**Background**
A state land survey office maps villages, roads and river banks with two-person field crews. It is buying by open tender and needs an electric four-rotor drone that takes overlapping pictures straight down and can carry the office's other small sensors. Crews work from a survey vehicle, far from a workshop.

**Goals**
- Ground detail of 3 cm a pixel or finer from 100 m, with each exposure logged against the satellite position.
- 35 minutes in still air with the camera alone, landing with a fifth of the charge left.
- A payload of 1 kg, up to 180 mm high, in addition to the camera.
- Survey lines held in wind up to 10 m/s.
- Battery changed without tools in under a minute.
- Logs read, power disconnected and rotors armed from outside.
- A broken leg or propeller replaced with hand tools.

**Constraints**
- The office's sensors bolt on with four M3 screws on an 80 x 77 mm rectangle and draw 1 A at 12 V.
- Ready to fly with camera and battery, without payload: at most 4.2 kg.
- It travels with propellers fitted in a compartment 1.05 m square and 0.5 m high.
- It survives a level landing at 1.5 m/s with full payload.
- Dry weather, 0 to 40 °C, dusty ground.
- 100 aircraft a year. Works cost about €3,000 each with camera and one battery; tooling for the whole aircraft at most €5,000.
- The maker is a small drone firm with machining, sheet-metal, plastics printing and electronics benches. Its regular suppliers cover castings, forgings, extrusions, composites, mouldings in plastic and rubber, thermoforming, springs, circuit boards and surface finishing.

# The design

**What the loads are**

I allow 3.7 kg ready to fly, so 4.7 kg with payload, or 46 N. Two cases size the structure. In flight each rotor pulls up with about 16 N at its speed limit. For strength I take 24.5 N, just over what the controllers' 22 A would give without that limit. The other case is the landing at 1.5 m/s, which turns out to govern arms and clamps.

**Rotor size and spacing**

The compartment allows fixed arms, so I leave out folding joints, with their play and weight. The motors sit 350 mm from the centre, 495 mm apart along each side. With 17-inch propellers, 432 mm across, the tip circles clear each other by 63 mm and fit a square of 927 mm. A 600 mm motor diagonal would put the axes only 424 mm apart, and the circles would overlap.

Fifteen-inch propellers would allow a smaller frame. For the same thrust they must turn (17/15)² = 1.28 times as fast, up to about 5,400 rpm. The chosen motor gives 380 rpm a volt, so a nearly empty 18 V pack allows 6,840 rpm without any load, and it could do that. But hover would take 17/15 = 1.13 times the power, which would cut the flight with the camera from 43 minutes to about 38.

**Torque at each rotor**

All four rotors are driven directly. At 5,200 rpm a propeller would lift 24 N and need about 0.55 N m, but that speed is 87 Hz, and the arms ring at 88. So the limit is 4,200 rpm, or 70 Hz, a fifth below the arms. There a propeller lifts 24 x (4,200/5,200)² = 15.7 N and needs 0.36 N m. The motor gives 0.025 N m an ampere, so 14.4 A covers it, and 22 A leaves some for speeding up. Hover with full payload needs 0.55 x 11.5/24 = 0.26 N m, under the lasting 0.35. At 4,200 rpm the back-EMF is 11.1 V, well under 18 V. Four rotors lift 63 N, 1.4 times the loaded weight, which leaves some thrust for wind. A clip under the lower of two 4 x 9 x 4 bearings takes the pull. The controllers are set to 22 A and 4,200 rpm.

**Energy, and where the pack lies**

Eighteen 21700 cells, six in series and three in parallel, hold 21.6 V x 15 Ah = 324 Wh. Hover with the camera takes about 280 W at the shafts, so 360 W from the pack with losses and electronics. Four fifths of the charge then lasts 43 minutes.

Under the canopy the pack would bury the electronics. It goes in a bay below the centre frame and slides in from the rear on two ledges. Four sponge pads hold it down: 4 x 300 mm² x 50 kPa = 60 N on a 14 N pack. A cinch strap over the pack's handle draws it into two sponge stops with 70 N. A cartridge with a moulded latch would eat into the tooling limit.

**Arms and centre frame**

Each arm is a 20 x 20 x 1 mm tube of 6061-T6, sawn and drilled. Carbon tube would save about 20 g an arm, but the mass limit doesn't need that and the cost aim does need the cheaper stock. A square tube can't turn in its clamps and gives the leg a flat seat. The strength load bends the arm by 24.5 x 236³/(3 x 69,000 x 4,340) = 0.36 mm.

Two split clamps of milled 7075, 39 mm apart, hold each arm between two 2 mm plates of 6061. The plates are laser-cut and take clinched threads, which laminate would not. Lightly loaded panels, trays and the deck are routed from 2 mm phenolic laminate, about half the weight of aluminium.

**Legs that survive a hard landing**

The payload needs 180 mm below its mounting face, and that face stands 210 mm above the ground. Four single legs lean out 27°, which puts opposite feet about 725 mm apart and leaves the camera's view open.

A leg of 8 x 6 mm carbon tube gives about 7.5 N/mm vertically. The landing force is 1.5 x √(7,460 x 1.175) + 11.5 = about 150 N a leg, with 20 mm of travel, or nearer 25 mm as the feet spread, which leaves the tallest payload about 5 mm, less what arms and plates bend. That bending has to be worked out; if it takes up the gap, the legs must be longer. The bending stress is 152 x 145/34.4 = 640 MPa. As the feet spread by about 40 mm the force falls to about 126 N but the lever grows, so it is nearer 126 x 186/34.4 = 680 MPa. The tube's supplier has to confirm a bending strength safely above that. The same tube in 6061 would reach about 500 MPa and stay bent, since it yields at 240.

The arm sees 150 N x 248 mm = 37 N m at its outer clamp, about 85 MPa. The arm with the antenna has a 10 mm hole in its underside and reaches about 115 MPa there. Both are under half the 240 MPa yield, but the edge of that hole sees about twice the 115, so repeated hard landings have to be tested.

**Printed nylon instead of moulds**

At 100 a year, injection moulds for the canopy, motor seats, leg brackets, guides and handle would exceed the tooling limit several times over. These pieces are printed in PA12 powder, which also allows the lead passage inside the motor seat. A thermoformed canopy needs only a cheap tool, but its screw bosses would have to be bonded in and its vents trimmed. Nylon creeps under bolts, so metal sleeves carry the clamping at motors and legs. Only the EPDM foot gets a mould, a small two-plate one.

**Seeing and knowing the position**

A 16 MP camera with a 1/2.3 inch sensor and 5 mm lens has pixels of about 1.34 µm, so 2.7 cm from 100 m. It stands on four silicone dampers of 0.4 N/mm at 21 Hz, against rotors at 53 Hz or more in hover. The flight controller rides on four more. The exposure pulse goes through the flight controller to a dual-frequency receiver. Antenna and compass sit on the roof, about 70 mm above the battery leads. The canopy fits one way only, because one screw boss is out of step.

**Leads, plugs and air**

Phase leads run inside the arms, through grommets. An anti-spark XT90 plug at the rear is the hard disconnect. Two heavy leads lie side by side from it to the power board, so their fields largely cancel at the compass. The 12 V plugs fit no other socket. The arming button and two USB-C sockets face down under the lower plate. Air enters through the lower plate and leaves by chevron vents in the canopy.

**Building and servicing it**

The lower plate comes first, with bay posts, sockets and speed controllers. Each arm, complete with motor, is laid on its clamp dowels and bolted down before the next. Then come power board and rear panel, upper plate, hatch, flight controller and deck. Bay, camera, legs, canopy and battery follow, and the propellers go on last. A propeller comes off with two screws, which have a nylon locking patch; each spare propeller brings two new ones. A leg comes off with two bolts and a wire drawn through its polyurethane bedding, and the new one is bedded afresh. Changing an arm means lifting the upper plate, which is a bench job; I accept that for a joint without play.

**Check against the brief**

- Ground detail: met, 2.7 cm a pixel against 3. Exposure logging: provided, timing to be tested.
- Endurance: 43 minutes estimated, to be tested.
- Payload: 1 kg with 210 mm of height, the given screws and 12 V 1 A are provided. It flies in addition to the camera only if it leaves the lens's view free; a closed sensor blocks the camera, so for those the target is missed. The camera must move ahead of the bay, far enough to see past a closed payload 180 mm high; the distance and the balance have to be worked out.
- Wind: thrust is 1.4 times the loaded weight at the limit of 4,200 rpm that the arms need, against 2.1 times at 5,200 rpm; to be tested at the limit set, with full payload.
- Battery change: no tools; the minute is to be tested.
- Outside access: met for logs, disconnect and arming.
- Propeller change: met with hand tools. Thread locker would need time to cure; the screws' nylon locking patch holds at once. Leg change: hand tools loosen it, but the new leg needs fresh polyurethane and time to cure, so missed as a job for hand tools alone. Spare legs must bring their bedding as a cured pad on a slightly thinner flange, so that the bolts squeeze it and still clamp the metal sleeves; its thickness has to be tested, also by shaking, since a soft pad lowers the leg's 65 Hz towards the rotors' speed in hover.
- Mass: 3.7 kg estimated, to be weighed.
- Compartment: met, 927 mm square and 413 mm high, against 1,050 and 500.
- Landing: about 680 MPa calculated in the legs; legs, nylon brackets, the antenna arm and the payload's clearance to be tested. A landing on one leg is not covered.
- Heat, cold and dust: to be tested from 0 to 40 °C; the motors are open, and only their bearings are shielded.
- Cost and tooling: not costed. Parts, labour and the foot's mould must be priced against €3,000 and €5,000 before release. Aluminium arms and plates, printed nylon and a single small mould serve them.

The weak spot is vibration. A leg on its arm rings at an estimated 65 Hz and the arm at 88 Hz, while the rotors reach 70 Hz. With full payload they hover at 60 Hz, and a sixth more thrust brings them to the first, so climbs and gusts pass through it and can stay close to it. I keep the slender legs and arms for their weight and rely on balanced propellers. An arm cracked by it would drop the aircraft, so the speed limit keeps the rotors a fifth below 88 Hz, at a cost in thrust for wind; a shaking test has to confirm the limit and prove the legs. If the legs fail it, they need a stiffer tube, and the landing must be worked out afresh. The four motor branches have no fuses, because a blown one would stop a rotor in flight. The pack's 80 A fuse must open before a shorted lead burns; a bench test has to show it.

The model that follows doesn't have the moved camera or the legs' cured pads. Shaking test, fuse test, camera and pads hold up its release, as do the other tests and sums still open above.

design.py (build123d, millimetres) builds the pieces and their assembly, and ends with product, the parts list, where each made piece names the folder of its shop programs. Its other words: bodies: what moves as one, the first standing still; joins: how the copies of a body hold; joints: a tree, each at 0 in the pose drawn; cables: drawn only; order: each copy with the way it comes from, and how far; show: about six seconds of the product at work; in_place: wound, tied or threaded where it sits; carries: the load of its use; yearly: how many are made in a year; spec: the ratings, loads, sizes and flows of such a product; drives: what moves each axis; tools: tool points with their payload; balances: it walks, flies, swims or balances. Part 1 of 3:

FILE: design.py
"""Survey quadcopter, X layout. The nose points to -y. An arm's own frame has x outward along the arm and its origin on the aircraft's axis, at the arms' height."""
import math

from build123d import *


# ---------------------------------------------------------------- layout
MOTOR_R = 350
ARM_Z = 330
ARM_ANGLES = (225, 315, 45, 135)  # the last arm carries the whip antenna
ROTORS = ("front right", "front left", "rear left", "rear right")
SPINS = (1, -1, 1, -1)  # 1 is anticlockwise from above
BLADE_ANGLES = (72, 42.5, 148, 42)
SHEET = 2
M3, M3_CLEAR = 3, 3.4
PRINT_PLAY = 0.5  # across a printed pocket
NUT_H, NUT_AF = 4, 5.5  # ISO 10511 M3
WASHER_D, WASHER_BORE, WASHER_T = 9, 3.2, 0.8  # ISO 7093 M3
INSERT_D, INSERT_L = 4, 6  # heat-set insert M3

# ---------------------------------------------------------------- arms
ARM, ARM_WALL, ARM_CORNER = 20, 1, 2
ARM_ROOT = 55
ARM_END = 312
BOND_GAP = 0.2  # epoxy, on each side
PLUG_IN = ARM - 2 * ARM_WALL - 2 * BOND_GAP  # what is bonded into the tube
CLAMP_RS = (70, 109)
CLAMP_W, CLAMP_L, CLAMP_H, CLAMP_GAP, CLAMP_BOLTS = 36, 10, 26, 0.3, 28  # a clamp and its tapped cap, which meet before they or the tube yield
CLAMP_PLAY, CLAMP_LEAD, CLAMP_CORNER = 0.3, 0.5, 2
PIN_D, PIN_L, PIN_SEAT, PIN_HOLE = 3, 8, 2.98, 3.1  # ISO 2338 dowel, pressed through a clamp, that locates it on the plate and the arm in it
LEAD_R = 89  # where the phase leads enter the arm's side
AERIAL_LEAD_R = 83  # where the radio leads leave the antenna arm's top
LEG_R, LEG_BOLTS = 204, 42
CRUSH_D, CRUSH_IN, CRUSH_HOLE = 6, ARM - ARM_WALL, 6.1  # a crush sleeve goes in from below at each bolt and stops on the upper wall
WAY_Y = 5  # leads pass the sleeves this far from the arm's middle

# ---------------------------------------------------------------- motor seat
SEAT_D, SEAT_BLEND, SEAT_EDGE = 43, 14, 2
SEAT_CHIN, SEAT_NOSE = (-15, -13), 5  # lowest point from the motor's axis and the arm's middle; height of the tip's underside
SEAT_SPIGOT, SEAT_FLOOR = 24, 5
SEAT_PIN_R, SEAT_POST = ARM_END - SEAT_SPIGOT / 2, 5.6  # a pin through tube and spigot sets the rotor upright and keeps the seat on if its bond fails
SEAT_PIN_WALL, SEAT_PIN_SLOT, SEAT_PIN_LEAD = 0.6, 0.36, 0.6  # ISO 8752 3 x 20
SEAT_WAY, SEAT_RISER, SEAT_SLOT = 14, 15, 8.5  # passage of the phase leads, their distance from the motor's axis, the opening under the motor
SEAT_POCKET, SEAT_DRAIN, SEAT_VENT, SEAT_RECESS = 8, 3, 7, (9, 3)
SLEEVE_D, SLEEVE_BORE, SLEEVE_FLANGE, SLEEVE_LIP, SLEEVE_HOLE = 5, 3.2, 7.5, 1, 5.3  # each motor screw clamps a flanged metal sleeve, not the nylon

# ---------------------------------------------------------------- motor 4008 and propeller
BELL_D, BASE_D, BASE_H, MOTOR_H, MOTOR_PCD = 44.5, 40, 4, 22, 25
BASE_WINDOW, BASE_WINDOW_R = 9, 14.3
BAND_Z = (8, 16)  # the dark flux ring
BELL_Z = (4.5, 19.5)
SHAFT_D, SHAFT_STUB = 4, 2
TUBE_D, BEARING_D, BEARING_W, BEARING_RACE, BEARING_ZS = 12, 9, 4, 5.6, (1.5, 12.5)  # bearing 684
CLIP_D, CLIP_T, CLIP_GROOVE = 7, 0.6, 3.2  # DIN 6799
STATOR_D, STATOR_Z, STATOR_YOKE, SLOTS, TOOTH, COIL_END = 40, (8, 16), 19, 18, 2.2, 1.6
POLES, MAGNET_W, AIR_GAP, FLUX_ID = 24, 4.4, 0.3, 43
BOSS_D, BOSS_H, PROP_SCREWS = 18, 5, 12
ADAPTER_H, CAP_H, PILOT_D, PILOT_H, PROP_HOLE, EDGE_BREAK = 4.5, 2, 3.95, 5, 3.2, 0.3
SHAFT_BORE, SHAFT_BORE_L, CAP_BORE = 4.05, 3, 4.2
HUB_D, HUB_H = 24, 3.5
# radius, leading edge and trailing edge across, their heights, thickness: 17 x 5.5 inch
BLADE = [(9.5, 7, -7, 0, 0, 3), (20, 9.5, -13, 0.8, -2.4, 3.2), (32, 12.5, -22, 2, -5.6, 3.3), (45, 14.5, -28, 3, -8.2, 3.3), (60, 15.5, -28.5, 3.4, -8.8, 3.1), (77, 16, -25.5, 3.3, -7.6, 2.9),
         (96, 15.7, -22, 3, -6, 2.6), (116, 15, -19, 2.7, -4.4, 2.4), (136, 14, -16.5, 2.5, -3, 2.2), (156, 12.8, -14.2, 2.4, -1.8, 2), (174, 11.6, -12.3, 2.3, -0.8, 1.8), (189, 10.5, -10.8, 2.3, -0.1, 1.6),
         (201, 9.5, -9.5, 2.3, 0.4, 1.5), (209, 8.2, -7.8, 2.2, 0.7, 1.3), (214, 5.8, -5.2, 2, 1, 1.1), (216, 3, -2.4, 1.8, 1.3, 0.9)]

# ---------------------------------------------------------------- legs
LEG_LEAN, LEG_D, LEG_WALL, LEG_L = 27, 8, 1, 345  # stock carbon tube
# a leg on its arm rings at 65 Hz, above the rotors' 53 to 61 Hz in hover, and the arm at 88 Hz; climbs and turns pass through the first, so the rotors are balanced
# even 10 g mm of unbalance then bends a leg's root by 0.5 N m, a third of what it bears standing, and the dampers pass a fifth or less of the shaking
# all four arms have the same leg
LEG_AXIS = -3  # where the leg's axis meets the arm's underside, from the bracket's middle
FLANGE_L, FLANGE_W, FLANGE_T, FLANGE_CORNER = 52, 18, 6, 4
CRUSH_L = CRUSH_IN + FLANGE_T  # the legs' sleeves run on through the flange and locate it, so that the bolts clamp metal, not nylon
SOCKET_L, SOCKET_D = 37, 14
SOCKET_ROWS = [(3, 2, 16, 8.5, 0), (8, 1, 12.5, 8, 0), (15, -1, 10, 7.6, 9), (25, -0.5, 8, 7.3, 20)]  # along the leg, shift, half length, half width, lean
FOOT_L, FOOT_D, FOOT_BEAD, FOOT_EDGE = 20, 17, 3.5, 1.5  # a bead runs round the sole
FOOT_BODY, FOOT_TOP, FOOT_SHOULDER = 15.5, 10.5, 2.5
FOOT_FLOOR, FOOT_BORE = 5, 7.4  # the rubber is stretched over the leg

# ---------------------------------------------------------------- centre frame
LOWER_TOP, UPPER_Z = ARM_Z - CLAMP_H / 2, ARM_Z + CLAMP_H / 2
LOWER_Z, UPPER_TOP = LOWER_TOP - SHEET, UPPER_Z + SHEET
SKIRT = (124, 36, 90)  # a lobed outline: to a lobe's tip, the lobe's radius, to the middle of a side
LOWER_PLATE = tuple(v - 2 for v in SKIRT)
UPPER_PLATE = (119, 22, 70)
ARM_WINDOW, ARM_WINDOW_R, MIDDLE_WINDOW = 18, 86, 32
HATCH, HATCH_OPENING, HATCH_CORNER = 90, 72, 7  # the power board's plugs are reached through the upper plate
HATCH_TOP = UPPER_TOP + SHEET
CLINCH_HOLE, CLINCH_SHANK, CLINCH_D, CLINCH_H = 4.2, 0.9, 6.3, 1.5  # self-clinching nut M3; the board's standoffs take the same hole
LEAD_HOLE_R = 54  # four grommets in the upper plate
BIG_GROMMET, SMALL_GROMMET = (12, 8, 16, 2), (10, 7, 13, 1.5)  # hole, bore, flange, its thickness

# ---------------------------------------------------------------- canopy
CANOPY_WALL, ROOF_T = 1.5, 2
DOME = [(UPPER_Z, *SKIRT), (360, 115, 33, 83), (372, 105, 30, 76), (384, 92, 26, 66), (393, 80, 22, 57), (401, 68, 18, 49)]
ROOF_Z, ROOF_BLEND = DOME[-1][0], 8
NOTCH_W, NOTCH_TOP = 22, 342
VENT_AT, VENT_SLOPE, VENTS, VENT_PITCH = (95, 381), 44, 4, 13.5  # alike on all lobes
VENT_HALF, VENT_DROP, VENT_W, VENT_WEB = 8.5, 6, 2.2, 2  # a chevron is two slits with a web on the ridge
BOSS_AT, CANOPY_BOSS, CANOPY_BOSS_H = (98, -27.5), 8, 10  # in each arm's frame
KEY_BOSS_AT = (102, -26)  # this odd boss and the notch round the rear panel let the canopy, with its compass, go on one way only; its screw clears the bay
PUCK_D, PUCK_H, PUCK_PILOT, PUCK_PCD = 64, 12, 10, 40
PUCK_ANGLES = (0, 105, 255)  # uneven, so that the compass fits one way only

# ---------------------------------------------------------------- battery bay
BAY_H, BAY_FRONT, BAY_REAR, BAY_SIDE, FLOOR_RIM = 65, -80, 97, 46, 2
FLOOR_TOP = LOWER_Z - BAY_H
FLOOR_Z = FLOOR_TOP - SHEET
POST_X, POST_D, POST_THREAD = 41.5, 5, 10
POST_YS = (-75, -39, 36, 87)
TAB, TAB_PLAY, RELIEF = 8, 0.15, 2.2  # a relief at each tab's root
FRONT_TABS = (-20, 20)
FRONT_SLOT_X, UPRIGHT_SLOT, UPRIGHT_SLOT_Z = 35, (28, 9), 27
SIDE_END, SIDE_TABS = -36, (-67, -48)
SLANT_SLOT, SLANT_ANGLE, SIDE_SLOTS = (21, 8), -35, ((-59, 17), (-59, 37))
BRACKET_START, BRACKET_TABS, BRACKET_SLOT, BRACKET_UPRIGHT = -20, (2, 78), (34, 35), 87
BRACKET_TOP, BRACKET_GAP = 50, (11, 72)
STEEP_SLOT, STEEP_ANGLE, STEEP_SLOT_AT = (38, 6), -72, (-8, 29)
BRACKET_WINDOW = [(3, 45), (10, 45), (12, 27), (79, 6), (1, 6), (4, 24)]  # the web to the steep slot is wider than the sheet is thick
CELL_D, CELL_L, CELL_PITCH, CELL_ROWS, CELL_COLUMNS, WRAP = 21.2, 70.8, 21.5, 3, 6, 0.8  # 21700 cells at their longest
END_T, STRIP_W, GUARD_T, GUARD_RISE, GUARD_LEAD = 1, 8, 4, 1, 3  # strips and board on the cells' ends, under the sleeve; the guard is the pack's protection board
STOP, STOP_X, STOP_SQUEEZE = (14, 10, 50), 23, 2.5  # sponge of 50 kPa at a quarter's squeeze; the strap draws the pack into these two with 70 N
PAD, PAD_X, PAD_YS, PAD_SQUEEZE = (6, 4, 50), 29, (-29, 27), 1  # the same sponge, faced with slick tape: four pads hold the 14 N pack down with 60 N, one presses each side with 15 N
GUIDE_X, GUIDE_T, GUIDE_BACK, GUIDE_START, GUIDE_FLARE = 38, 3, 43.7, -70, (4, 6.5)  # nylon rails with a flared mouth, threaded on the posts
GUIDE_RAILS, GUIDE_UPRIGHT, GUIDE_HOLE, GUIDE_SLIT = ((0, 10), (40, 50)), 10, 5.4, 3.6
LEDGE_X, LEDGE_T, LEDGE_RAMP, LEDGE_POCKET = 31, 2, (6, 1.2), 7.2  # the pack slides on two ledges, which cover the cage's screw heads
HANDLE_W, HANDLE_H, HANDLE_Y, HANDLE_WALL, HANDLE_CORNER = 60, 22, 100, 3, 8  # a bail on each pack: fingers draw the pack out by it, and the strap bears on it
HANDLE_BASE, HANDLE_BASE_Z = 2, (7, 43)  # the shell that is taped to the pack, and its edges over the pack's underside
STRAP_W, STRAP_T, STRAP_PLAY, STRAP_SEAM = 20, 1, 1, 9  # a hook-and-loop cinch strap in two halves, each captive on a rear post by a sewn eye
RING_WIRE, RING_XS = 2.5, (-20, -11)
STRAP_Z = FLOOR_TOP + UPRIGHT_SLOT_Z  # the eyes stand in the side brackets' upright slots
RING_Y = HANDLE_Y + STRAP_T + RING_WIRE / 2
PACK_W = CELL_L + 2 * (END_T + WRAP)
PACK_L = (CELL_COLUMNS - 0.5) * CELL_PITCH + CELL_D + 2 * WRAP
CELL_RISE = CELL_PITCH * math.sin(math.radians(60))
PACK_H = (CELL_ROWS - 1) * CELL_RISE + CELL_D + 2 * WRAP
PACK_FRONT = BAY_FRONT + SHEET + STOP[1] - STOP_SQUEEZE
PACK_Y, PACK_Z = PACK_FRONT + GUARD_T + PACK_L / 2, FLOOR_TOP + LEDGE_T
CELL_R = CELL_D / 2 + WRAP
CELLS = [((k - (CELL_COLUMNS - 0.5) / 2 + row % 2 / 2) * CELL_PITCH, CELL_R + row * CELL_RISE) for row in range(CELL_ROWS) for k in range(CELL_COLUMNS)]
PACK_CORNERS = [CELLS[k] for k in (0, CELL_COLUMNS - 1, 2 * CELL_COLUMNS - 1, -1, -CELL_COLUMNS)]
SIDE_PAD_AT = (PACK_W / 2 + PAD[1] - PAD_SQUEEZE, sum(POST_YS[1:3]) / 2, sum(GUIDE_RAILS[1]) / 2)  # the floor of its pocket in the guide
FLOOR_NOTCH, FLOOR_NOTCH_Y = (11.5, 18), -16
DROP_AT = (6, -69.5)  # the leads of camera and payload pass down here

# ---------------------------------------------------------------- camera cage
CAGE_X, CAGE_YS = 40, (-31, 46)
CAGE_Y = sum(CAGE_YS) / 2
STANDOFF_L, STANDOFF_AF, STANDOFF_THREAD, STUD_L = 30, 5.5, 8, 6
CAGE_TOP = FLOOR_Z - STANDOFF_L
CAGE_RIM, LENS_WINDOW = 4.5, 40
MOUNT_L, MOUNT_THREAD = 6, 4.5  # four M3 threads for a payload, on 80 x 77, stand lower than lens and dampers
MOUNT_Z = CAGE_TOP - SHEET - MOUNT_L
PAYLOAD_SOCKET, PAYLOAD_MOUTH, PAYLOAD_SOCKET_X = (17, 7, 8), (7, 4, 6), 26  # Micro-Fit, 2 ways
DAMPER_GAP, DAMPER_D, DAMPER_SEAT, DAMPER_WALL = 8, 13, 8, 0.6  # hollow balls of 0.4 N/mm: the camera rides at 21 Hz and the flight controller at 26 Hz
DAMPER_NECK, DAMPER_LIP, DAMPER_LIP_H, DAMPER_BORE = 5, 7, 1.5, 3
CAMERA_TRAY, CAMERA_DAMPERS = 68, 57
TRAY_Z = CAGE_TOP + DAMPER_GAP
CAMERA, CAMERA_SCREWS, LENS_D, LENS_L, GLASS_D = (48, 56, 17), (32, 40), 26, 13, 18
CAMERA_Z = TRAY_Z + SHEET

# ---------------------------------------------------------------- electrics, all
BOARD, BOARD_T, BOARD_CORNER, BOARD_HOLES, BOARD_HOLE, SPACER_L = 70, 1.6, 6, 45, 3.2, 6
BOARD_Z = LOWER_Z + SPACER_L
BOARD_TOP = BOARD_Z + BOARD_T
XT30_AT, XT30, XT30_PINS, XT30_HOLE, XT30_BASE, XT30_SHELL = (-6, 26), (10.2, 5.2), 5, 1.8, 5, 10
SUPPLY_PADS, SUPPLY_HOLE = ((-2, 14), (7, 14)), 4.4  # plus and minus lie close, so that their fields cancel at the compass
BOARD_SOCKETS = ((28, -10, 270), (-10, -28, 180))  # 5 V to the flight controller, 12 V to camera and payload
XT90_Z, XT90, XT90_PINS, XT90_SCREWS, XT90_FLANGE, XT90_H, XT90_NOSE, XT90_GRIP = 335, (22, 11), 11, 31, (39, 3), 16, 10, 16
XT90_CUP = (5.4, 5)
REAR_W, REAR_T, REAR_FOOT, REAR_SCREWS = 46, 3, (24, 12, 8), (15, 80.5)  # the rear panel holds the battery's socket in a notch of the canopy, with the plug's grip in free air
REAR_Y = SKIRT[2] - REAR_T
ESC, ESC_AT, TIE_R, TIE_W, TIE_T = (42, 22, 9), (53, 32), 50, 2.5, 1  # in each arm's frame
BULLET_D, BULLET_L, BULLET_IN, BULLET_PITCH, BULLET_Z = 3.5, 10, 6, 6, 6
BUTTON_AT, BUTTON_D, BUTTON_THREAD, BUTTON_DEPTH, BUTTON_TABS = (76, 17), 12, 12, 23, 5
DATA_ATS, DATA_DEPTH, USB_C = ((78, -2), (80, 36)), 18, (8.4, 2.6, 6.5)  # USB-C sockets of survey receiver and flight controller face down beside the button, in holes like its own
BUZZER_AT, BUZZER = (-17, -57), (12, 9.5)
FC, FC_DAMPERS, FC_EAR, FC_PAD_T, PORT_PITCH = (44, 70, 15), (58, 50), 11, 1, 11
FC_TRAY_Z = HATCH_TOP + DAMPER_GAP
FC_Z = FC_TRAY_Z + SHEET + FC_PAD_T
SERVO_XS, SERVO_PLUG, SERVO_IN = (-5, 10, 0, -10), (2.6, 7.8, 14), 6
PLUG, PLUG_DEPTH, SOCKET = (8.8, 4.2, 7), 3.5, (10.8, 5.4, 4.6)  # JST GH
RECEIVER_PLUG = (5, *PLUG[1:])  # JST GH, 3 ways: it passes the antenna arm's grommets
DATA_PLUG = (6.3, *PLUG[1:])  # JST GH, 4 ways: it passes its socket's hole and nut
POWER_PLUG, POWER_SOCKET, POWER_PINS, POWER_HOLE = (5.6, 5, 8), (7.5, 6.4, 5.5), 2.5, 0.95  # JST XA, 2 ways, for 12 V alone: too thick for any GH socket, and too narrow for any GH plug of 4 ways or more
COAX_PLUG, COAX_IN = (3.6, 9), 4  # MMCX
PLUG_GRIP = 0.04
DECK, DECK_POSTS = (HATCH, HATCH), (80, 80)
DECK_Z = HATCH_TOP + STANDOFF_L
DECK_TOP = DECK_Z + SHEET
GNSS, GNSS_X, RADIO, RADIO_X, UNIT_SCREWS, UNIT_THREAD = (30, 46, 10), 21, (26, 52, 10), -23, 30, 5

# ---------------------------------------------------------------- radio saddle and whip
SADDLE_RS, SADDLE_W, SADDLE_DROP = (135, 158), 25, 18
SADDLE_SCREW_R = 153.5
SADDLE_SEAM = (0.8, 0.4)  # width and depth of the line between collar and box
RECEIVER, RECEIVER_R = (7, 18, 12), 143
SADDLE_FLOOR, SADDLE_DRAIN, SADDLE_DRAIN_Y, RECEIVER_SEAT = 2, 4, 8.2, (10, 1.5)  # water runs down past both ends of the receiver, which stands on a plinth, and out
WHIP_R, TONGUE_W, TONGUE_T = 169, 14, 6
SMA_D, SMA_AF, SMA_NUT, SMA_L, SMA_PITCH, SMA_CRIMP = 6.35, 8, 2, 13, 0.706, (4, 6)  # SMA, 1/4-36
WHIP_L, WHIP_D, WHIP_TIP, WHIP_THREAD, COUPLING, KNUCKLE = 118, 11, 9.5, 6, (9, 13), (12, 14)
KNUCKLE_TONGUE, KNUCKLE_SEAM, KNUCKLE_PIVOT = 5, 0.5, 4

UP, DOWN = (Align.CENTER, Align.CENTER, Align.MIN), (Align.CENTER, Align.CENTER, Align.MAX)
FLIP = Rot(180, 0, 0)
QUARTERS = (0, 90, 180, 270)


def turned(x, y, angle):
    c, s = math.cos(math.radians(angle)), math.sin(math.radians(angle))
    return x * c - y * s, x * s + y * c


def on_arms(*points):
    """Points of an arm's frame, in plan, for all four arms."""
    return [turned(x, y, angle) for angle in ARM_ANGLES for x, y in points]


def corners(width, length, y=0):
    return [(i * width / 2, y + j * length / 2) for i in (-1, 1) for j in (-1, 1)]


def port(x, y, z, way, wide):
    """The place of a plug: at the mouth of its socket, z pointing out along way, x along wide."""
    return Location(Plane((x, y, z), x_dir=wide, z_dir=way))


CLAMP_HOLES = on_arms(*[(r, side * CLAMP_BOLTS / 2) for r in CLAMP_RS for side in (-1, 1)])
DOWEL_HOLES = on_arms(*[(r, 0) for r in CLAMP_RS])
CAGE_POSTS = [(side * CAGE_X, y) for y in CAGE_YS for side in (-1, 1)]
BAY_POSTS = [(side * POST_X, y) for y in POST_YS for side in (-1, 1)]
BOSS_ATS = [BOSS_AT, BOSS_AT, BOSS_AT, KEY_BOSS_AT]
BOSS_HOLES = [turned(*at, angle) for at, angle in zip(BOSS_ATS, ARM_ANGLES)]
REAR_HOLES = [(side * REAR_SCREWS[0] / 2, REAR_SCREWS[1]) for side in (-1, 1)]
POWER_HOLES = [(BOARD_SOCKETS[1][0] + side * POWER_PINS / 2, BOARD_SOCKETS[1][1]) for side in (1, -1)]
LEAD_HOLES = [turned(0, LEAD_HOLE_R, a - 45) for a in ARM_ANGLES]
XT90_HOLES = [(side * XT90_SCREWS / 2, 0) for side in (-1, 1)]
XT90_AT = port(0, REAR_Y, XT90_Z, (0, -1, 0), (1, 0, 0))  # on the panel's inner face, z pointing forward
UNIT_HOLES = [(x, side * UNIT_SCREWS / 2) for x in (GNSS_X, RADIO_X) for side in (-1, 1)]
PUCK_HOLES = [turned(0, PUCK_PCD / 2, a) for a in PUCK_ANGLES]
MOTOR_HOLES = [turned(MOTOR_PCD / 2, 0, a + 45) for a in QUARTERS]
PROP_HOLES = [(side * PROP_SCREWS / 2, 0) for side in (-1, 1)]
LEG_HOLES = [(side * LEG_BOLTS / 2, 0) for side in (-1, 1)]
FC_RIGHT = [port(-FC[0] / 2, k * PORT_PITCH, FC[2] / 2, (-1, 0, 0), (0, 1, 0)) for k in (-1, 0, 1)]  # buzzer, radio, control receiver
FC_LEFT = [port(FC[0] / 2, k * PORT_PITCH, FC[2] / 2, (1, 0, 0), (0, 1, 0)) for k in (-1, 0, 1, 2)]  # power, survey receiver, arming button, data
FC_NOSE = [port(side * PORT_PITCH, -FC[1] / 2, FC[2] / 2, (0, -1, 0), (1, 0, 0)) for side in (1, -1)]  # shutter, compass
FC_PORTS, RECEIVER_PORT, FC_DATA = FC_RIGHT[:-1] + FC_LEFT[:-1] + FC_NOSE, FC_RIGHT[-1], FC_LEFT[-1]
SERVO_PORTS = [port(x, FC[1] / 2, FC[2] / 2, (0, 1, 0), (1, 0, 0)) for x in SERVO_XS]
GNSS_PORT, GNSS_COAX = port(GNSS[0] / 2, 0, GNSS[2] / 2, (1, 0, 0), (0, 1, 0)), port(0, -GNSS[1] / 2, GNSS[2] / 2, (0, -1, 0), (1, 0, 0))
GNSS_DATA = Pos(0, -PORT_PITCH, 0) * GNSS_PORT
RADIO_PORT, RADIO_COAX = port(-RADIO[0] / 2, 0, RADIO[2] / 2, (-1, 0, 0), (0, 1, 0)), port(0, RADIO[1] / 2, RADIO[2] / 2, (0, 1, 0), (1, 0, 0))
CAMERA_POWER, CAMERA_SHUTTER = [port(x, -CAMERA[1] / 2, CAMERA[2] / 2, (0, -1, 0), (1, 0, 0)) for x in (DROP_AT[0] - PORT_PITCH / 2, DROP_AT[0] + PORT_PITCH / 2)]
BULLET_PORTS = [port(ESC[0] / 2, k * BULLET_PITCH, BULLET_Z, (1, 0, 0), (0, 1, 0)) for k in (-1, 0, 1)]
LEAN = math.radians(LEG_LEAN)
SOLE_Z = FOOT_EDGE * (1 - math.cos(LEAN)) + (FOOT_D / 2 - FOOT_EDGE) * math.sin(LEAN)  # the foot's rim touches the floor
SOLE_S = (ARM_Z - ARM / 2 - SOLE_Z) / math.cos(LEAN)  # along the leg, from the arm's underside
LEG_TOP_S = SOLE_S - FOOT_FLOOR - LEG_L
LEG_FRAME = Pos(LEG_AXIS, 0, 0) * Rot(0, -LEG_LEAN, 0)  # in the bracket


def lobed(tip, lobe, side, z=0):
    """Four round lobes on the diagonals, joined by hollow arcs."""
    a = (tip - lobe) / math.sqrt(2)
    hollow = (a * a + (side - a) ** 2 - lobe * lobe) / (2 * (lobe - side + a))
    f = lobe / (lobe + hollow)
    x, y = a * (1 - f), a + (side + hollow - a) * f
    with BuildSketch(Plane.XY.offset(z)) as outline:
        with BuildLine():
            for q in QUARTERS:
                ThreePointArc(turned(y, x, q), turned(tip, 0, q + 45), turned(x, y, q))
                ThreePointArc(turned(x, y, q), turned(0, side, q), turned(-x, y, q))
        make_face()
    return outline.sketch


def tab_slots():
    """The slots that take the bay panels' tabs, alike in the lower plate and the floor."""
    wide = SHEET + 2 * TAB_PLAY
    with BuildSketch() as slots:
        with Locations(*[(x, BAY_FRONT + SHEET / 2) for x in FRONT_TABS]):
            SlotCenterToCenter(TAB, wide)
        with Locations(*[(side * (BAY_SIDE - SHEET / 2), y) for y in SIDE_TABS + BRACKET_TABS for side in (-1, 1)]):
            SlotCenterToCenter(TAB, wide, rotation=90)
    return slots.sketch


def panel(start, end, tabs):
    """A bay panel with its tabs above and below; y is the height over the floor."""
    with BuildSketch() as outline:
        with Locations(((start + end) / 2, BAY_H / 2)):
            Rectangle(end - start, BAY_H)
        with Locations(*[(x, BAY_H / 2) for x in tabs]):
            RectangleRounded(TAB, BAY_H + 2 * SHEET, 0.6)
        with Locations(*[(x + side * (TAB + RELIEF) / 2, y) for x in tabs for side in (-1, 1) for y in (0, BAY_H)]):
            Circle(RELIEF / 2, mode=Mode.SUBTRACT)
    return outline.sketch


# ================================================================ plates
def make_lower_plate():
    with BuildPart() as plate:
        with BuildSketch():
            add(lobed(*LOWER_PLATE))
            with Locations((0, REAR_Y)):  # a notch locates the rear panel
                Rectangle(REAR_W + PRINT_PLAY, 2 * REAR_T, align=(Align.CENTER, Align.MIN), mode=Mode.SUBTRACT)
        extrude(amount=SHEET)
        extrude(tab_slots(), amount=SHEET, mode=Mode.SUBTRACT)
        with BuildSketch():
            with Locations(*CLAMP_HOLES, *BAY_POSTS, *REAR_HOLES, *BOSS_HOLES):
                Circle(M3_CLEAR / 2)
            with Locations(*DOWEL_HOLES):
                Circle(PIN_HOLE / 2)
            with Locations(*corners(BOARD_HOLES, BOARD_HOLES)):
                Circle(CLINCH_HOLE / 2)
            Circle(MIDDLE_WINDOW / 2)  # cooling air comes in here and under the arms
            with Locations(*on_arms((ARM_WINDOW_R, 0))):
                Circle(ARM_WINDOW / 2)
            with Locations(DROP_AT):
                Circle(BIG_GROMMET[0] / 2)
            with Locations(BUTTON_AT, *DATA_ATS):
                Circle(BUTTON_D / 2 + 0.1)
            for angle in ARM_ANGLES:  # slots for the cable ties
                with Locations(*[turned(TIE_R, ESC_AT[1] + side * (ESC[1] + TIE_T) / 2, angle) for side in (-1, 1)]):
                    SlotCenterToCenter(TIE_W, RELIEF, rotation=angle)
        extrude(amount=SHEET, mode=Mode.SUBTRACT)
    return plate.part


def make_upper_plate():
    with BuildPart() as plate:
        extrude(lobed(*UPPER_PLATE), amount=SHEET)
        with BuildSketch():
            with Locations(*CLAMP_HOLES):
                Circle(M3_CLEAR / 2)
            with Locations(*corners(*DECK_POSTS)):
                Circle(CLINCH_HOLE / 2)
            with Locations(*LEAD_HOLES):
                Circle(BIG_GROMMET[0] / 2)
            with Locations(*on_arms((ARM_WINDOW_R, 0))):
                Circle(ARM_WINDOW / 2)
            RectangleRounded(HATCH_OPENING, HATCH_OPENING, HATCH_CORNER)
        extrude(amount=SHEET, mode=Mode.SUBTRACT)
    return plate.part


def make_hatch():
    with BuildPart() as hatch:
        with BuildSketch():
            RectangleRounded(HATCH, HATCH, (HATCH - DECK_POSTS[0]) / 2)
            with Locations(*corners(*DECK_POSTS)):
                Circle(M3_CLEAR / 2, mode=Mode.SUBTRACT)
            with Locations(*corners(*FC_DAMPERS)):
                Circle(DAMPER_NECK / 2, mode=Mode.SUBTRACT)
            Circle(MIDDLE_WINDOW / 2, mode=Mode.SUBTRACT)
        extrude(amount=SHEET)
    return hatch.part


def make_controller_tray():
    with BuildPart() as tray:
        with BuildSketch() as outline:
            RectangleRounded(FC[0], FC[1], 3)
            with Locations((0, FC_DAMPERS[1] / 2), (0, -FC_DAMPERS[1] / 2)):
                SlotCenterToCenter(FC_DAMPERS[0], FC_EAR)
            fillet([v for v in outline.vertices() if abs(abs(v.X) - FC[0] / 2) < 0.01 and abs(v.Y) < FC[1] / 2 - 3.5], 1.2)
            with Locations(*corners(*FC_DAMPERS)):
                Circle(DAMPER_NECK / 2, mode=Mode.SUBTRACT)
            Circle(FC[0] / 4, mode=Mode.SUBTRACT)
        extrude(amount=SHEET)
    return tray.part


def make_deck():
    with BuildPart() as deck:
        with BuildSketch():
            RectangleRounded(*DECK, 5)
            with Locations(*corners(*DECK_POSTS), *UNIT_HOLES):
                Circle(M3_CLEAR / 2, mode=Mode.SUBTRACT)
            SlotOverall(DECK_POSTS[1] - 10, 20, rotation=90, mode=Mode.SUBTRACT)
        extrude(amount=SHEET)
    return deck.part


def make_bay_floor():
    front = BAY_FRONT - FLOOR_RIM
    with BuildPart() as floor:
        with BuildSketch():
            with Locations((0, (front + BAY_REAR) / 2)):
                RectangleRounded(2 * (BAY_SIDE + FLOOR_RIM), BAY_REAR - front, 2)
            with Locations(*[(side * (BAY_SIDE + FLOOR_RIM), FLOOR_NOTCH_Y) for side in (-1, 1)]):
                RectangleRounded(2 * FLOOR_NOTCH[0], FLOOR_NOTCH[1], 1.5, mode=Mode.SUBTRACT)
            with Locations(*CAGE_POSTS, *BAY_POSTS):
                Circle(M3_CLEAR / 2, mode=Mode.SUBTRACT)
            with Locations(DROP_AT):
                Circle(BIG_GROMMET[0] / 2, mode=Mode.SUBTRACT)
        extrude(amount=SHEET)
        extrude(tab_slots(), amount=SHEET, mode=Mode.SUBTRACT)
    return floor.part


def make_bay_front():
    with BuildPart() as front:
        extrude(panel(-BAY_SIDE, BAY_SIDE, FRONT_TABS), amount=SHEET)
        with BuildSketch():
            with Locations((-FRONT_SLOT_X, UPRIGHT_SLOT_Z), (FRONT_SLOT_X, UPRIGHT_SLOT_Z)):
                RectangleRounded(*UPRIGHT_SLOT, 3, rotation=90)
        extrude(amount=SHEET, mode=Mode.SUBTRACT)
    return front.part


def make_bay_side():
    with BuildPart() as side:
        extrude(panel(BAY_FRONT + SHEET + 2 * TAB_PLAY, SIDE_END, SIDE_TABS), amount=SHEET)
        with BuildSketch():
            with Locations(*SIDE_SLOTS):
                SlotOverall(*SLANT_SLOT, rotation=SLANT_ANGLE)
        extrude(amount=SHEET, mode=Mode.SUBTRACT)
    return side.part


def make_side_bracket():
    with BuildPart() as bracket:
        extrude(panel(BRACKET_START, BAY_REAR, BRACKET_TABS), amount=SHEET)
        with BuildSketch() as window:
            Polygon(*BRACKET_WINDOW[::-1], align=None)
            fillet(window.vertices(), 1.5)
        extrude(amount=SHEET, mode=Mode.SUBTRACT)
        with BuildSketch():
            with Locations((sum(BRACKET_GAP) / 2, BAY_H)):
                RectangleRounded(BRACKET_GAP[1] - BRACKET_GAP[0], 2 * (BAY_H - BRACKET_TOP), 3)
            with Locations(BRACKET_SLOT):
                SlotOverall(*SLANT_SLOT, rotation=SLANT_ANGLE)
            with Locations(STEEP_SLOT_AT):
                SlotOverall(*STEEP_SLOT, rotation=STEEP_ANGLE)
            with Locations((BRACKET_UPRIGHT, UPRIGHT_SLOT_Z)):
                RectangleRounded(*UPRIGHT_SLOT, 3, rotation=90)
        extrude(amount=SHEET, mode=Mode.SUBTRACT)
    return bracket.part


def make_cage_plate():
    span = (2 * CAGE_X, CAGE_YS[1] - CAGE_YS[0])
    with BuildPart() as plate:
        with BuildSketch():
            RectangleRounded(span[0] + 2 * CAGE_RIM, span[1] + 2 * CAGE_RIM, CAGE_RIM)
            Circle(LENS_WINDOW / 2, mode=Mode.SUBTRACT)
            with Locations(*corners(*span)):
                Circle(M3_CLEAR / 2, mode=Mode.SUBTRACT)
            with Locations(*corners(CAMERA_DAMPERS, CAMERA_DAMPERS)):
                Circle(DAMPER_NECK / 2, mode=Mode.SUBTRACT)
        extrude(amount=SHEET)
    return plate.part


def make_camera_tray():
    with BuildPart() as tray:
        with BuildSketch():
            RectangleRounded(CAMERA_TRAY, CAMERA_TRAY, (CAMERA_TRAY - CAMERA_DAMPERS) / 2)
            Circle(LENS_D / 2 + 0.2, mode=Mode.SUBTRACT)
            with Locations(*corners(*CAMERA_SCREWS)):
                Circle(M3_CLEAR / 2, mode=Mode.SUBTRACT)
            with Locations(*corners(CAMERA_DAMPERS, CAMERA_DAMPERS)):
                Circle(DAMPER_NECK / 2, mode=Mode.SUBTRACT)
        extrude(amount=SHEET)
    return tray.part


# ================================================================ battery guides, handle and rear panel
def make_battery_guide_left():
    length, sleeved = BAY_REAR - GUIDE_START, POST_YS[1:]
    with BuildPart() as guide:
        for low, high in GUIDE_RAILS:
            with Locations((GUIDE_X, GUIDE_START, low)):
                Box(GUIDE_T, POST_YS[-1] - GUIDE_START, high - low, align=Align.MIN)
        with Locations((GUIDE_X, *SIDE_PAD_AT[1:])):  # the upper rail is thicker where it carries the side pad
            Box(GUIDE_BACK - GUIDE_X, POST_YS[2] - POST_YS[1], GUIDE_RAILS[1][1] - GUIDE_RAILS[1][0], align=(Align.MIN, Align.CENTER, Align.CENTER))
        with Locations(SIDE_PAD_AT):
            Box(PAD[1], PAD[2] + PRINT_PLAY, PAD[0] + PRINT_PLAY, align=(Align.MAX, Align.CENTER, Align.CENTER), mode=Mode.SUBTRACT)
        with BuildSketch():  # the uprights cover the posts, and the last one flares
            with Locations(*[(GUIDE_X, y) for y in sleeved]):
                Rectangle(GUIDE_BACK - GUIDE_X, GUIDE_UPRIGHT, align=(Align.MIN, Align.CENTER))
            with Locations((GUIDE_X, BAY_REAR)):
                Rectangle(GUIDE_BACK - GUIDE_X, BAY_REAR - POST_YS[-1], align=(Align.MIN, Align.MAX))
                Polygon((0, 0), (0, -GUIDE_FLARE[1]), (GUIDE_FLARE[0], 0), align=None, mode=Mode.SUBTRACT)
        extrude(amount=BAY_H)
        with BuildSketch(Plane.YZ.offset(LEDGE_X)):
            with Locations((GUIDE_START, 0)):
                Polygon((0, 0), (length, 0), (length, LEDGE_T - LEDGE_RAMP[1]), (length - LEDGE_RAMP[0], LEDGE_T), (0, LEDGE_T), align=None)
        extrude(amount=GUIDE_BACK - LEDGE_X)
        with BuildSketch():
            with Locations(*[(POST_X, y) for y in sleeved]):
                Circle(GUIDE_HOLE / 2)
                Rectangle(GUIDE_HOLE, GUIDE_SLIT, align=(Align.MIN, Align.CENTER))
        extrude(amount=BAY_H, mode=Mode.SUBTRACT)
        with Locations((POST_X, POST_YS[-1], UPRIGHT_SLOT_Z)):  # the strap's eye takes the last post here
            Box(GUIDE_UPRIGHT, 2 * (BAY_REAR - POST_YS[-1]), STRAP_W + 2 * STRAP_PLAY, mode=Mode.SUBTRACT)
        with Locations(*[(CAGE_X, y) for y in CAGE_YS]):
            Cone(LEDGE_POCKET / 2, LEDGE_POCKET / 2 - LEDGE_T, LEDGE_T, align=UP, mode=Mode.SUBTRACT)
    return guide.part


def make_battery_guide_right():
    with BuildPart() as guide:
        add(mirror(make_battery_guide_left(), Plane.YZ, mode=Mode.PRIVATE))
    return guide.part


def pack_section(more=0):
    """The pack from the side: holder and sleeve span the cells with flat faces."""
    with BuildSketch(Plane.YZ) as section:
        Polygon(*PACK_CORNERS, align=None)
        offset(amount=CELL_R + more)
    return section.sketch


def make_battery_handle():  # in the pack's frame
    root, end = PACK_CORNERS[1][0], HANDLE_Y - PACK_Y
    with BuildPart() as handle:
        extrude(pack_section(HANDLE_BASE), amount=HANDLE_W / 2, both=True)
        with Locations((0, root, HANDLE_BASE_Z[0])):
            Box(HANDLE_W, end - root, HANDLE_BASE_Z[1] - HANDLE_BASE_Z[0], align=(Align.CENTER, Align.MIN, Align.MIN), mode=Mode.INTERSECT)
        with BuildSketch(Plane.XY.offset(STRAP_Z - PACK_Z)):
            with Locations((0, root)):
                RectangleRounded(HANDLE_W, 2 * (end - root), HANDLE_CORNER)
                RectangleRounded(HANDLE_W - 2 * HANDLE_WALL, 2 * (end - root - HANDLE_WALL), HANDLE_CORNER - HANDLE_WALL, mode=Mode.SUBTRACT)
        bail = extrude(amount=HANDLE_H / 2, both=True, mode=Mode.PRIVATE)
        add(bail.fillet(HANDLE_WALL / 3, bail.edges().filter_by(Plane.XY)))
        extrude(pack_section(), amount=HANDLE_W / 2, both=True, mode=Mode.SUBTRACT)
    return handle.part


def make_rear_panel():
    with BuildPart() as rear:
        with Locations((0, REAR_Y, LOWER_Z)):
            Box(REAR_W, REAR_T, UPPER_Z - LOWER_Z, align=(Align.CENTER, Align.MIN, Align.MIN))
        chamfer(rear.edges().filter_by(Axis.Y).group_by(Axis.Z)[-1], 1)  # leads the canopy's notch on
        chamfer(rear.edges().filter_by(Axis.Y).group_by(Axis.Z)[0], 0.5)
        with Locations((0, REAR_Y, LOWER_TOP)):
            Box(*REAR_FOOT, align=(Align.CENTER, Align.MAX, Align.MIN))
        with Locations(*[(x, y, LOWER_TOP) for x, y in REAR_HOLES]):
            Cylinder(INSERT_D / 2, REAR_FOOT[2], align=UP, mode=Mode.SUBTRACT)
        with BuildSketch(Plane(XT90_AT)):
            add(keyed(XT90, -PRINT_PLAY / 2))
            with Locations(*XT90_HOLES):
                Circle(M3_CLEAR / 2)
        extrude(amount=-REAR_T, mode=Mode.SUBTRACT)
    return rear.part


# ================================================================ arms and legs
def sleeved_bolt(r):
    return [((r, 0, ARM / 2), (0, 0, -1), M3_CLEAR, 1), ((r, 0, -ARM / 2), (0, 0, 1), CRUSH_HOLE, 1)]


# each hole: its place on the tube, the way it goes, its diameter, through one wall or both
ARM_HOLES = [hole for x, _ in LEG_HOLES for hole in sleeved_bolt(LEG_R + x)] + [((r, 0, -ARM / 2), (0, 0, 1), d, 1) for r, d in zip(CLAMP_RS, (PIN_HOLE, M3_CLEAR))] + [
    ((LEAD_R, ARM / 2, 0), (0, -1, 0), BIG_GROMMET[0], 1), ((SEAT_PIN_R, 0, ARM / 2), (0, 0, -1), PIN_D, 2)]
ANTENNA_ARM_HOLES = ARM_HOLES + sleeved_bolt(SADDLE_SCREW_R) + [
    ((AERIAL_LEAD_R, 0, ARM / 2), (0, 0, -1), SMALL_GROMMET[0], 1), ((RECEIVER_R, 0, -ARM / 2), (0, 0, 1), SMALL_GROMMET[0], 1), ((WHIP_R, 0, -ARM / 2), (0, 0, 1), SMA_CRIMP[0] + 2, 1)]


def arm_tube(holes):
    with BuildPart() as tube:
        with BuildSketch(Plane.YZ.offset(ARM_ROOT)):
            RectangleRounded(ARM, ARM, ARM_CORNER)
            RectangleRounded(ARM - 2 * ARM_WALL, ARM - 2 * ARM_WALL, ARM_CORNER - ARM_WALL, mode=Mode.SUBTRACT)
        extrude(amount=ARM_END - ARM_ROOT)
        for at, way, d, walls in holes:
            with Locations(Plane(at, z_dir=way)):
                Cylinder(d / 2, walls * ARM / 2, align=UP, mode=Mode.SUBTRACT)
    return tube.part


def make_arm():
    return arm_tube(ARM_HOLES)


def make_antenna_arm():
    return arm_tube(ANTENNA_ARM_HOLES)


def clamp_half(bolt_hole):
    high, base = (CLAMP_H - CLAMP_GAP) / 2, (CLAMP_H - ARM) / 2
    with BuildPart() as clamp:
        with BuildSketch():
            RectangleRounded(CLAMP_L, CLAMP_W, CLAMP_CORNER)
        extrude(amount=high)
        with Locations((0, 0, base)):
            Box(CLAMP_L, ARM + CLAMP_PLAY, high, align=UP, mode=Mode.SUBTRACT)
        chamfer(clamp.edges().filter_by(Axis.X).group_by(Axis.Z)[-1].filter_by(lambda e: abs(e.center().Y) < ARM / 2 + 1), CLAMP_LEAD)
        with Locations((0, CLAMP_BOLTS / 2, high), (0, -CLAMP_BOLTS / 2, high)):
            Hole(bolt_hole / 2)
    return clamp.part


def make_arm_clamp():
    with BuildPart() as clamp:
        add(clamp_half(M3_CLEAR))
        Hole(PIN_SEAT / 2)
    return clamp.part


def make_clamp_cap():  # tapped through: the clamp's bolts come from below, the upper plate's screws from above
    return clamp_half(M3)


def make_motor_seat():
    neck, top, nose = ARM_END - MOTOR_R, ARM / 2, SEAT_D / 2
    with BuildPart() as seat:
        with BuildSketch(Plane.XY.offset(top)) as plan:
            Circle(nose)
            Rectangle(-neck, ARM, align=(Align.MAX, Align.CENTER))
            fillet([v for v in plan.vertices() if neck + 1 < v.X < 0], SEAT_BLEND)
        extrude(amount=-2 * ARM)
        with BuildSketch(Plane.XZ) as side:  # the underside drops to a chin and rises to the tip
            Polygon((neck, top), (neck, -top), (neck + 8, -top), (SEAT_CHIN[0], SEAT_CHIN[1] - 1), (nose + 1, SEAT_NOSE), (nose + 1, top), align=None)
            fillet(side.vertices().sort_by(Axis.Y)[0], 12)
            fillet([v for v in side.vertices() if abs(v.X - neck - 8) < 0.01], 20)
        extrude(amount=SEAT_D, both=True, mode=Mode.INTERSECT)
        flanks = [f for f in seat.faces() if abs(f.normal_at().Z) < 0.01 and f.center().X > neck + 0.01]
        rims = [e for f in flanks for e in f.edges() if e.bounding_box().size.X + e.bounding_box().size.Y > 0.01]
        fillet(rims, SEAT_EDGE)
        with BuildSketch(Plane.YZ.offset(neck)):
            RectangleRounded(PLUG_IN, PLUG_IN, ARM_CORNER - ARM_WALL)
        extrude(amount=-SEAT_SPIGOT)
        chamfer(seat.faces().sort_by(Axis.X)[0].edges(), 0.6)
        with BuildSketch(Plane.YZ.offset(neck - SEAT_SPIGOT)):
            RectangleRounded(SEAT_WAY, SEAT_WAY, 3)
        extrude(amount=SEAT_SPIGOT - neck - SEAT_RISER, mode=Mode.SUBTRACT)
        with Locations((SEAT_PIN_R - MOTOR_R, 0, 0)):  # a post keeps the leads off the pin
            Cylinder(SEAT_POST / 2, SEAT_WAY)
            Hole(PIN_D / 2)
        with BuildSketch(Plane.XY.offset(top)):
            with Locations((-SEAT_RISER, 0)):
                RectangleRounded(SEAT_SLOT, SEAT_SLOT, 2)
        extrude(amount=-top, mode=Mode.SUBTRACT)
        with Locations((0, 0, top)):
            CounterBoreHole(SEAT_DRAIN / 2, SEAT_RECESS[0] / 2, SEAT_RECESS[1])  # clears the shaft's clip
            with Locations(*[turned(BASE_WINDOW_R, 0, angle) for angle in (-90, 0, 90)]):  # air for the motor's windows
                Hole(SEAT_VENT / 2)
            with Locations(*MOTOR_HOLES):
                Hole(SLEEVE_HOLE / 2)
        with Locations(*[(x, y, top - SEAT_FLOOR) for x, y in MOTOR_HOLES]):
            Cylinder(SEAT_POCKET / 2, ARM, align=DOWN, mode=Mode.SUBTRACT)
    return seat.part


def make_leg_bracket():
    with BuildPart() as bracket:
        for along, shift, long, wide, lean in SOCKET_ROWS + [(SOCKET_L, 0, SOCKET_D / 2, SOCKET_D / 2 - 0.01, LEG_LEAN)]:
            with BuildSketch(Plane(LEG_FRAME * Pos(0, 0, -along) * Rot(0, LEG_LEAN - lean, 0))):
                with Locations((shift, 0)):
                    Ellipse(long, wide)
        loft()
        with BuildSketch():
            RectangleRounded(FLANGE_L, FLANGE_W, FLANGE_CORNER)
        extrude(amount=-FLANGE_T)
        with Locations(*LEG_HOLES):
            CounterSinkHole(CRUSH_D / 2 + BOND_GAP, CRUSH_D / 2 + BOND_GAP + EDGE_BREAK, FLANGE_T, 90)
        with Locations(LEG_FRAME * Pos(0, 0, -LEG_TOP_S)):
            Cylinder(LEG_D / 2 + BOND_GAP, SOCKET_L, align=DOWN, mode=Mode.SUBTRACT)
        with Locations(LEG_FRAME * Pos(0, 0, -SOCKET_L - 0.1)):
            Cone(LEG_D / 2 + 0.8, LEG_D / 2, 0.8, align=UP, mode=Mode.SUBTRACT)
    return bracket.part


def make_leg():
    with BuildPart() as leg:
        with BuildSketch():
            Circle(LEG_D / 2)
            Circle(LEG_D / 2 - LEG_WALL, mode=Mode.SUBTRACT)
        extrude(amount=LEG_L)
    return leg.part


def make_foot():
    with BuildPart() as foot:
        with BuildSketch(Plane.XZ) as half:
            Polygon((0, 0), (FOOT_D / 2, 0), (FOOT_D / 2, FOOT_BEAD), (FOOT_BODY / 2, FOOT_BEAD + 1), (FOOT_BODY / 2, FOOT_L - FOOT_SHOULDER), (FOOT_TOP / 2, FOOT_L),
                    (FOOT_BORE / 2 + 0.6, FOOT_L), (FOOT_BORE / 2, FOOT_L - 1), (FOOT_BORE / 2, FOOT_FLOOR), (0, FOOT_FLOOR), align=None)
            fillet(half.vertices().group_by(Axis.Y)[0].sort_by(Axis.X)[-1], FOOT_EDGE)
            fillet([v for v in half.vertices() if v.X > FOOT_BODY / 2 - 0.01 and v.Y > FOOT_BEAD - 0.01], 0.6)
        revolve(axis=Axis.Z)
    return foot.part

def make_radio_saddle():
    middle, length, under = sum(SADDLE_RS) / 2, SADDLE_RS[1] - SADDLE_RS[0], -ARM / 2
    floor = under - SADDLE_DROP + SADDLE_FLOOR
    with BuildPart() as saddle:
        with Locations((middle, 0, ARM / 2)):
            Box(length, SADDLE_W, ARM + SADDLE_DROP, align=DOWN)
        fillet(saddle.edges().filter_by(Axis.X).group_by(Axis.Z)[0], 2)
        with BuildSketch(Plane.XY.offset(under - TONGUE_T)):
            with Locations((middle, 0)):
                Rectangle(length, SADDLE_W)
                Rectangle(length - 2 * SADDLE_SEAM[1], SADDLE_W - 2 * SADDLE_SEAM[1], mode=Mode.SUBTRACT)
        extrude(amount=-SADDLE_SEAM[0], mode=Mode.SUBTRACT)
        with BuildSketch(Plane.XY.offset(under)):  # the tongue that carries the whip's jack
            SlotCenterPoint(((middle + WHIP_R) / 2, 0), (WHIP_R, 0), TONGUE_W)
        extrude(amount=-TONGUE_T)
        with Locations((middle, 0, under)):
            Box(length, ARM + PRINT_PLAY, ARM, align=UP, mode=Mode.SUBTRACT)
        chamfer(saddle.edges().filter_by(Axis.X).group_by(Axis.Z)[-1], 0.6)
        with Locations((RECEIVER_R, 0, under)):
            Box(RECEIVER[0] + PRINT_PLAY, RECEIVER[1] + PRINT_PLAY, under - floor, align=DOWN, mode=Mode.SUBTRACT)
        with Locations((RECEIVER_R, 0, floor)):
            Box(RECEIVER[0] + PRINT_PLAY, *RECEIVER_SEAT, align=UP)
        with Locations(*[(RECEIVER_R, side * SADDLE_DRAIN_Y, under) for side in (-1, 1)]):
            Cylinder(SADDLE_DRAIN / 2, SADDLE_DROP, align=DOWN, mode=Mode.SUBTRACT)
        with Locations((RECEIVER_R, 0, under)):  # room for the grommet
            Cylinder((SMALL_GROMMET[2] + PRINT_PLAY) / 2, SMALL_GROMMET[3] + PRINT_PLAY / 2, align=DOWN, mode=Mode.SUBTRACT)
        with Locations((SADDLE_SCREW_R, 0, under)):
            Cylinder(INSERT_D / 2, INSERT_L + 1.5, align=DOWN, mode=Mode.SUBTRACT)
        with BuildSketch(Plane.XY.offset(under)):
            with Locations((WHIP_R, 0)):
                RegularPolygon((SMA_AF + PRINT_PLAY) / 2, 6, major_radius=False)
        extrude(amount=-SMA_NUT, mode=Mode.SUBTRACT)
        with Locations((WHIP_R, 0, under)):
            Hole((SMA_D + PRINT_PLAY) / 2)
    return saddle.part


# ================================================================ canopy
def make_canopy():
    room = []
    for k, (z, *outline) in enumerate(DOME):  # the wall is measured square to the slope
        a, b = DOME[max(k - 1, 0)], DOME[min(k + 1, len(DOME) - 1)]
        inset = CANOPY_WALL * math.hypot(1, (a[1] - b[1]) / (b[0] - a[0])) if k else CANOPY_WALL
        room.append((z, *(v - inset for v in outline)))
    with BuildPart() as hollow:
        loft([lobed(*outline, z) for z, *outline in room])
        split(bisect_by=Plane.XY.offset(ROOF_Z - ROOF_T), keep=Keep.BOTTOM)
    with BuildPart() as canopy:
        loft([lobed(*outline, z) for z, *outline in DOME])
        fillet(canopy.faces().sort_by(Axis.Z)[-1].edges(), ROOF_BLEND)
        add(hollow.part, mode=Mode.SUBTRACT)
        extrude(lobed(*SKIRT, LOWER_Z) - lobed(*room[0][1:], LOWER_Z), amount=UPPER_Z - LOWER_Z, dir=(0, 0, 1))
        with Locations((0, SKIRT[2], LOWER_Z)):
            Box(REAR_W + 2 * PRINT_PLAY, 2 * REAR_T, UPPER_Z - LOWER_Z + PRINT_PLAY, align=UP, mode=Mode.SUBTRACT)
        for angle, boss in zip(ARM_ANGLES, BOSS_ATS):
            arm = Rot(0, 0, angle)
            with Locations(arm * Pos(SKIRT[0], 0, NOTCH_TOP)):
                Box(ARM, NOTCH_W, NOTCH_TOP - LOWER_Z, align=DOWN, mode=Mode.SUBTRACT)
            with BuildSketch(Plane(arm * Pos(VENT_AT[0], 0, VENT_AT[1]) * Rot(0, VENT_SLOPE, 0) * Rot(0, 0, 90))):
                with GridLocations(0, VENT_PITCH, 1, VENTS):
                    Polygon((0, 0), (-VENT_HALF, -VENT_DROP), (-VENT_HALF, -VENT_DROP - VENT_W), (0, -VENT_W), (VENT_HALF, -VENT_DROP - VENT_W), (VENT_HALF, -VENT_DROP), align=None)
                Rectangle(VENT_WEB, 2 * VENTS * VENT_PITCH, mode=Mode.SUBTRACT)
            extrude(amount=12, both=True, mode=Mode.SUBTRACT)
            reach = SKIRT[1] - CANOPY_WALL / 2 - math.dist(boss, (SKIRT[0] - SKIRT[1], 0))
            with BuildSketch(Plane(arm * Pos(*boss, LOWER_TOP) * Rot(0, 0, math.degrees(math.atan2(boss[1], boss[0] - SKIRT[0] + SKIRT[1]))))):
                Circle(CANOPY_BOSS / 2)
                Rectangle(reach, CANOPY_BOSS, align=(Align.MIN, Align.CENTER))
                Circle(INSERT_D / 2, mode=Mode.SUBTRACT)
            extrude(amount=CANOPY_BOSS_H)
        with BuildSketch(Plane.XY.offset(ROOF_Z)):
            Circle((PUCK_PILOT + PRINT_PLAY) / 2)
            with Locations(*PUCK_HOLES):
                Circle(M3_CLEAR / 2)
        extrude(amount=-ROOF_T, mode=Mode.SUBTRACT)
    return canopy.part


# ================================================================ turned pieces
def make_propeller_adapter():
    with BuildPart() as adapter:
        Cylinder(BOSS_D / 2, ADAPTER_H, align=UP)
        chamfer(adapter.edges().filter_by(GeomType.CIRCLE), EDGE_BREAK)
        with Locations((0, 0, ADAPTER_H)):
            Cylinder(PILOT_D / 2, PILOT_H, align=UP)
        chamfer(adapter.edges().group_by(Axis.Z)[-1], EDGE_BREAK)
        Cylinder(SHAFT_BORE / 2, SHAFT_BORE_L, align=UP, mode=Mode.SUBTRACT)  # centres on the motor's shaft
        with Locations(*PROP_HOLES):
            Cylinder(PROP_HOLE / 2, ADAPTER_H, align=UP, mode=Mode.SUBTRACT)
    return adapter.part


def make_propeller_cap():
    with BuildPart() as cap:
        Cylinder(BOSS_D / 2, CAP_H, align=UP)
        chamfer(cap.edges().filter_by(GeomType.CIRCLE), EDGE_BREAK)
        with BuildSketch():
            Circle(CAP_BORE / 2)
            with Locations(*PROP_HOLES):
                Circle(PROP_HOLE / 2)
        extrude(amount=CAP_H, mode=Mode.SUBTRACT)
    return cap.part


def make_motor_sleeve():
    with BuildPart() as sleeve:
        Cylinder(SLEEVE_FLANGE / 2, SLEEVE_LIP, align=DOWN)
        Cylinder(SLEEVE_D / 2, SEAT_FLOOR, align=UP)
        chamfer(sleeve.edges().group_by(Axis.Z)[-1], EDGE_BREAK)
        Hole(SLEEVE_BORE / 2)
    return sleeve.part


# ================================================================ foam and board
def foam(width, thickness, length):
    with BuildPart() as pad:
        with BuildSketch():
            RectangleRounded(width, length, 2)
        extrude(amount=thickness)
    return pad.part


def make_battery_stop():
    return foam(*STOP)


def make_battery_pad():
    return foam(*PAD)


def make_controller_pad():
    with BuildPart() as pad:
        with BuildSketch():
            RectangleRounded(FC[0] - 4, FC[1] - 4, 3)
        extrude(amount=FC_PAD_T)
    return pad.part


def make_power_board():
    with BuildPart() as board:
        with BuildSketch():
            RectangleRounded(BOARD, BOARD, BOARD_CORNER)
            with Locations(*corners(BOARD_HOLES, BOARD_HOLES)):
                Circle(BOARD_HOLE / 2, mode=Mode.SUBTRACT)
            with Locations(*SUPPLY_PADS):
                Circle(SUPPLY_HOLE / 2, mode=Mode.SUBTRACT)
            with Locations(*[turned(XT30_AT[0] + side * XT30_PINS / 2, XT30_AT[1], q) for q in QUARTERS for side in (-1, 1)]):
                Circle(XT30_HOLE / 2, mode=Mode.SUBTRACT)
            with Locations(*POWER_HOLES):
                Circle(POWER_HOLE / 2, mode=Mode.SUBTRACT)
        extrude(amount=BOARD_T)
    return board.part


# ================================================================ bought: motor and propellers
def ring(outside, inside, z0, z1):
    with BuildPart() as part:
        with BuildSketch(Plane.XY.offset(z0)):
            Circle(outside / 2)
            Circle(inside / 2, mode=Mode.SUBTRACT)
        extrude(amount=z1 - z0)
    return part.part


def make_motor_base():
    with BuildPart() as base:
        Cylinder(BASE_D / 2, BASE_H, align=UP)
        chamfer(base.edges().group_by(Axis.Z)[0], 0.5)
        Cylinder(TUBE_D / 2, BEARING_ZS[1] + BEARING_W, align=UP)
        with BuildSketch():
            with PolarLocations(BASE_WINDOW_R, 4):  # windows for air and for the leads
                Circle(BASE_WINDOW / 2)
            with Locations(*MOTOR_HOLES):
                Circle(M3 / 2)
        extrude(amount=BASE_H, mode=Mode.SUBTRACT)
        Cylinder(BEARING_D / 2 - 0.6, MOTOR_H, align=UP, mode=Mode.SUBTRACT)
        Cylinder(BEARING_D / 2, BEARING_ZS[0] + BEARING_W, align=UP, mode=Mode.SUBTRACT)
        with Locations((0, 0, BEARING_ZS[1])):
            Cylinder(BEARING_D / 2, BEARING_W, align=UP, mode=Mode.SUBTRACT)
    return base.part


def make_motor_stator():
    with BuildPart() as stator:
        with BuildSketch(Plane.XY.offset(STATOR_Z[0])):
            Circle(STATOR_D / 2)
            Circle(STATOR_D / 2 - 1, mode=Mode.SUBTRACT)
            with PolarLocations(STATOR_D / 2, SLOTS, 180 / SLOTS):
                Rectangle(3, 1.5, mode=Mode.SUBTRACT)
            with PolarLocations(STATOR_D / 4, SLOTS):
                Rectangle(STATOR_D / 2 - 1, TOOTH)
            Circle(STATOR_YOKE / 2)
            Circle(TUBE_D / 2, mode=Mode.SUBTRACT)
        extrude(amount=STATOR_Z[1] - STATOR_Z[0])
    return stator.part


def make_motor_windings():
    inner, outer, low = STATOR_YOKE / 2 + 0.7, STATOR_D / 2 - 1.6, STATOR_Z[0] - COIL_END
    with BuildPart() as windings:
        with BuildSketch(Plane.XY.offset(low)):
            with PolarLocations(0, SLOTS):
                Polygon((inner, -1.6), (outer, -2.9), (outer, 2.9), (inner, 1.6), align=None)
        extrude(amount=STATOR_Z[1] + COIL_END - low)
        with BuildSketch(Plane.XY.offset(STATOR_Z[0])):
            with PolarLocations((inner + outer) / 2, SLOTS):
                Rectangle(outer - inner + 1, TOOTH)
        extrude(amount=STATOR_Z[1] - STATOR_Z[0], mode=Mode.SUBTRACT)
        add(ring(2 * inner + 4, 2 * inner + 1, low - 1, low + 0.5))  # the links between the coils
    return windings.part


def make_motor_bearing_outer_ring():
    return ring(BEARING_D, BEARING_RACE + 0.1, 0, BEARING_W)


def make_motor_bearing_inner_ring():
    return ring(BEARING_RACE, SHAFT_D, 0, BEARING_W)


def make_motor_shaft():
    with BuildPart() as shaft:
        with Locations((0, 0, 0.2)):
            Cylinder(SHAFT_D / 2, MOTOR_H + SHAFT_STUB - 0.2, align=UP)
        chamfer(shaft.edges().group_by(Axis.Z)[-1], 0.4)
        add(ring(CLIP_D, CLIP_GROOVE, BEARING_ZS[0] - CLIP_T, BEARING_ZS[0]), mode=Mode.SUBTRACT)
    return shaft.part
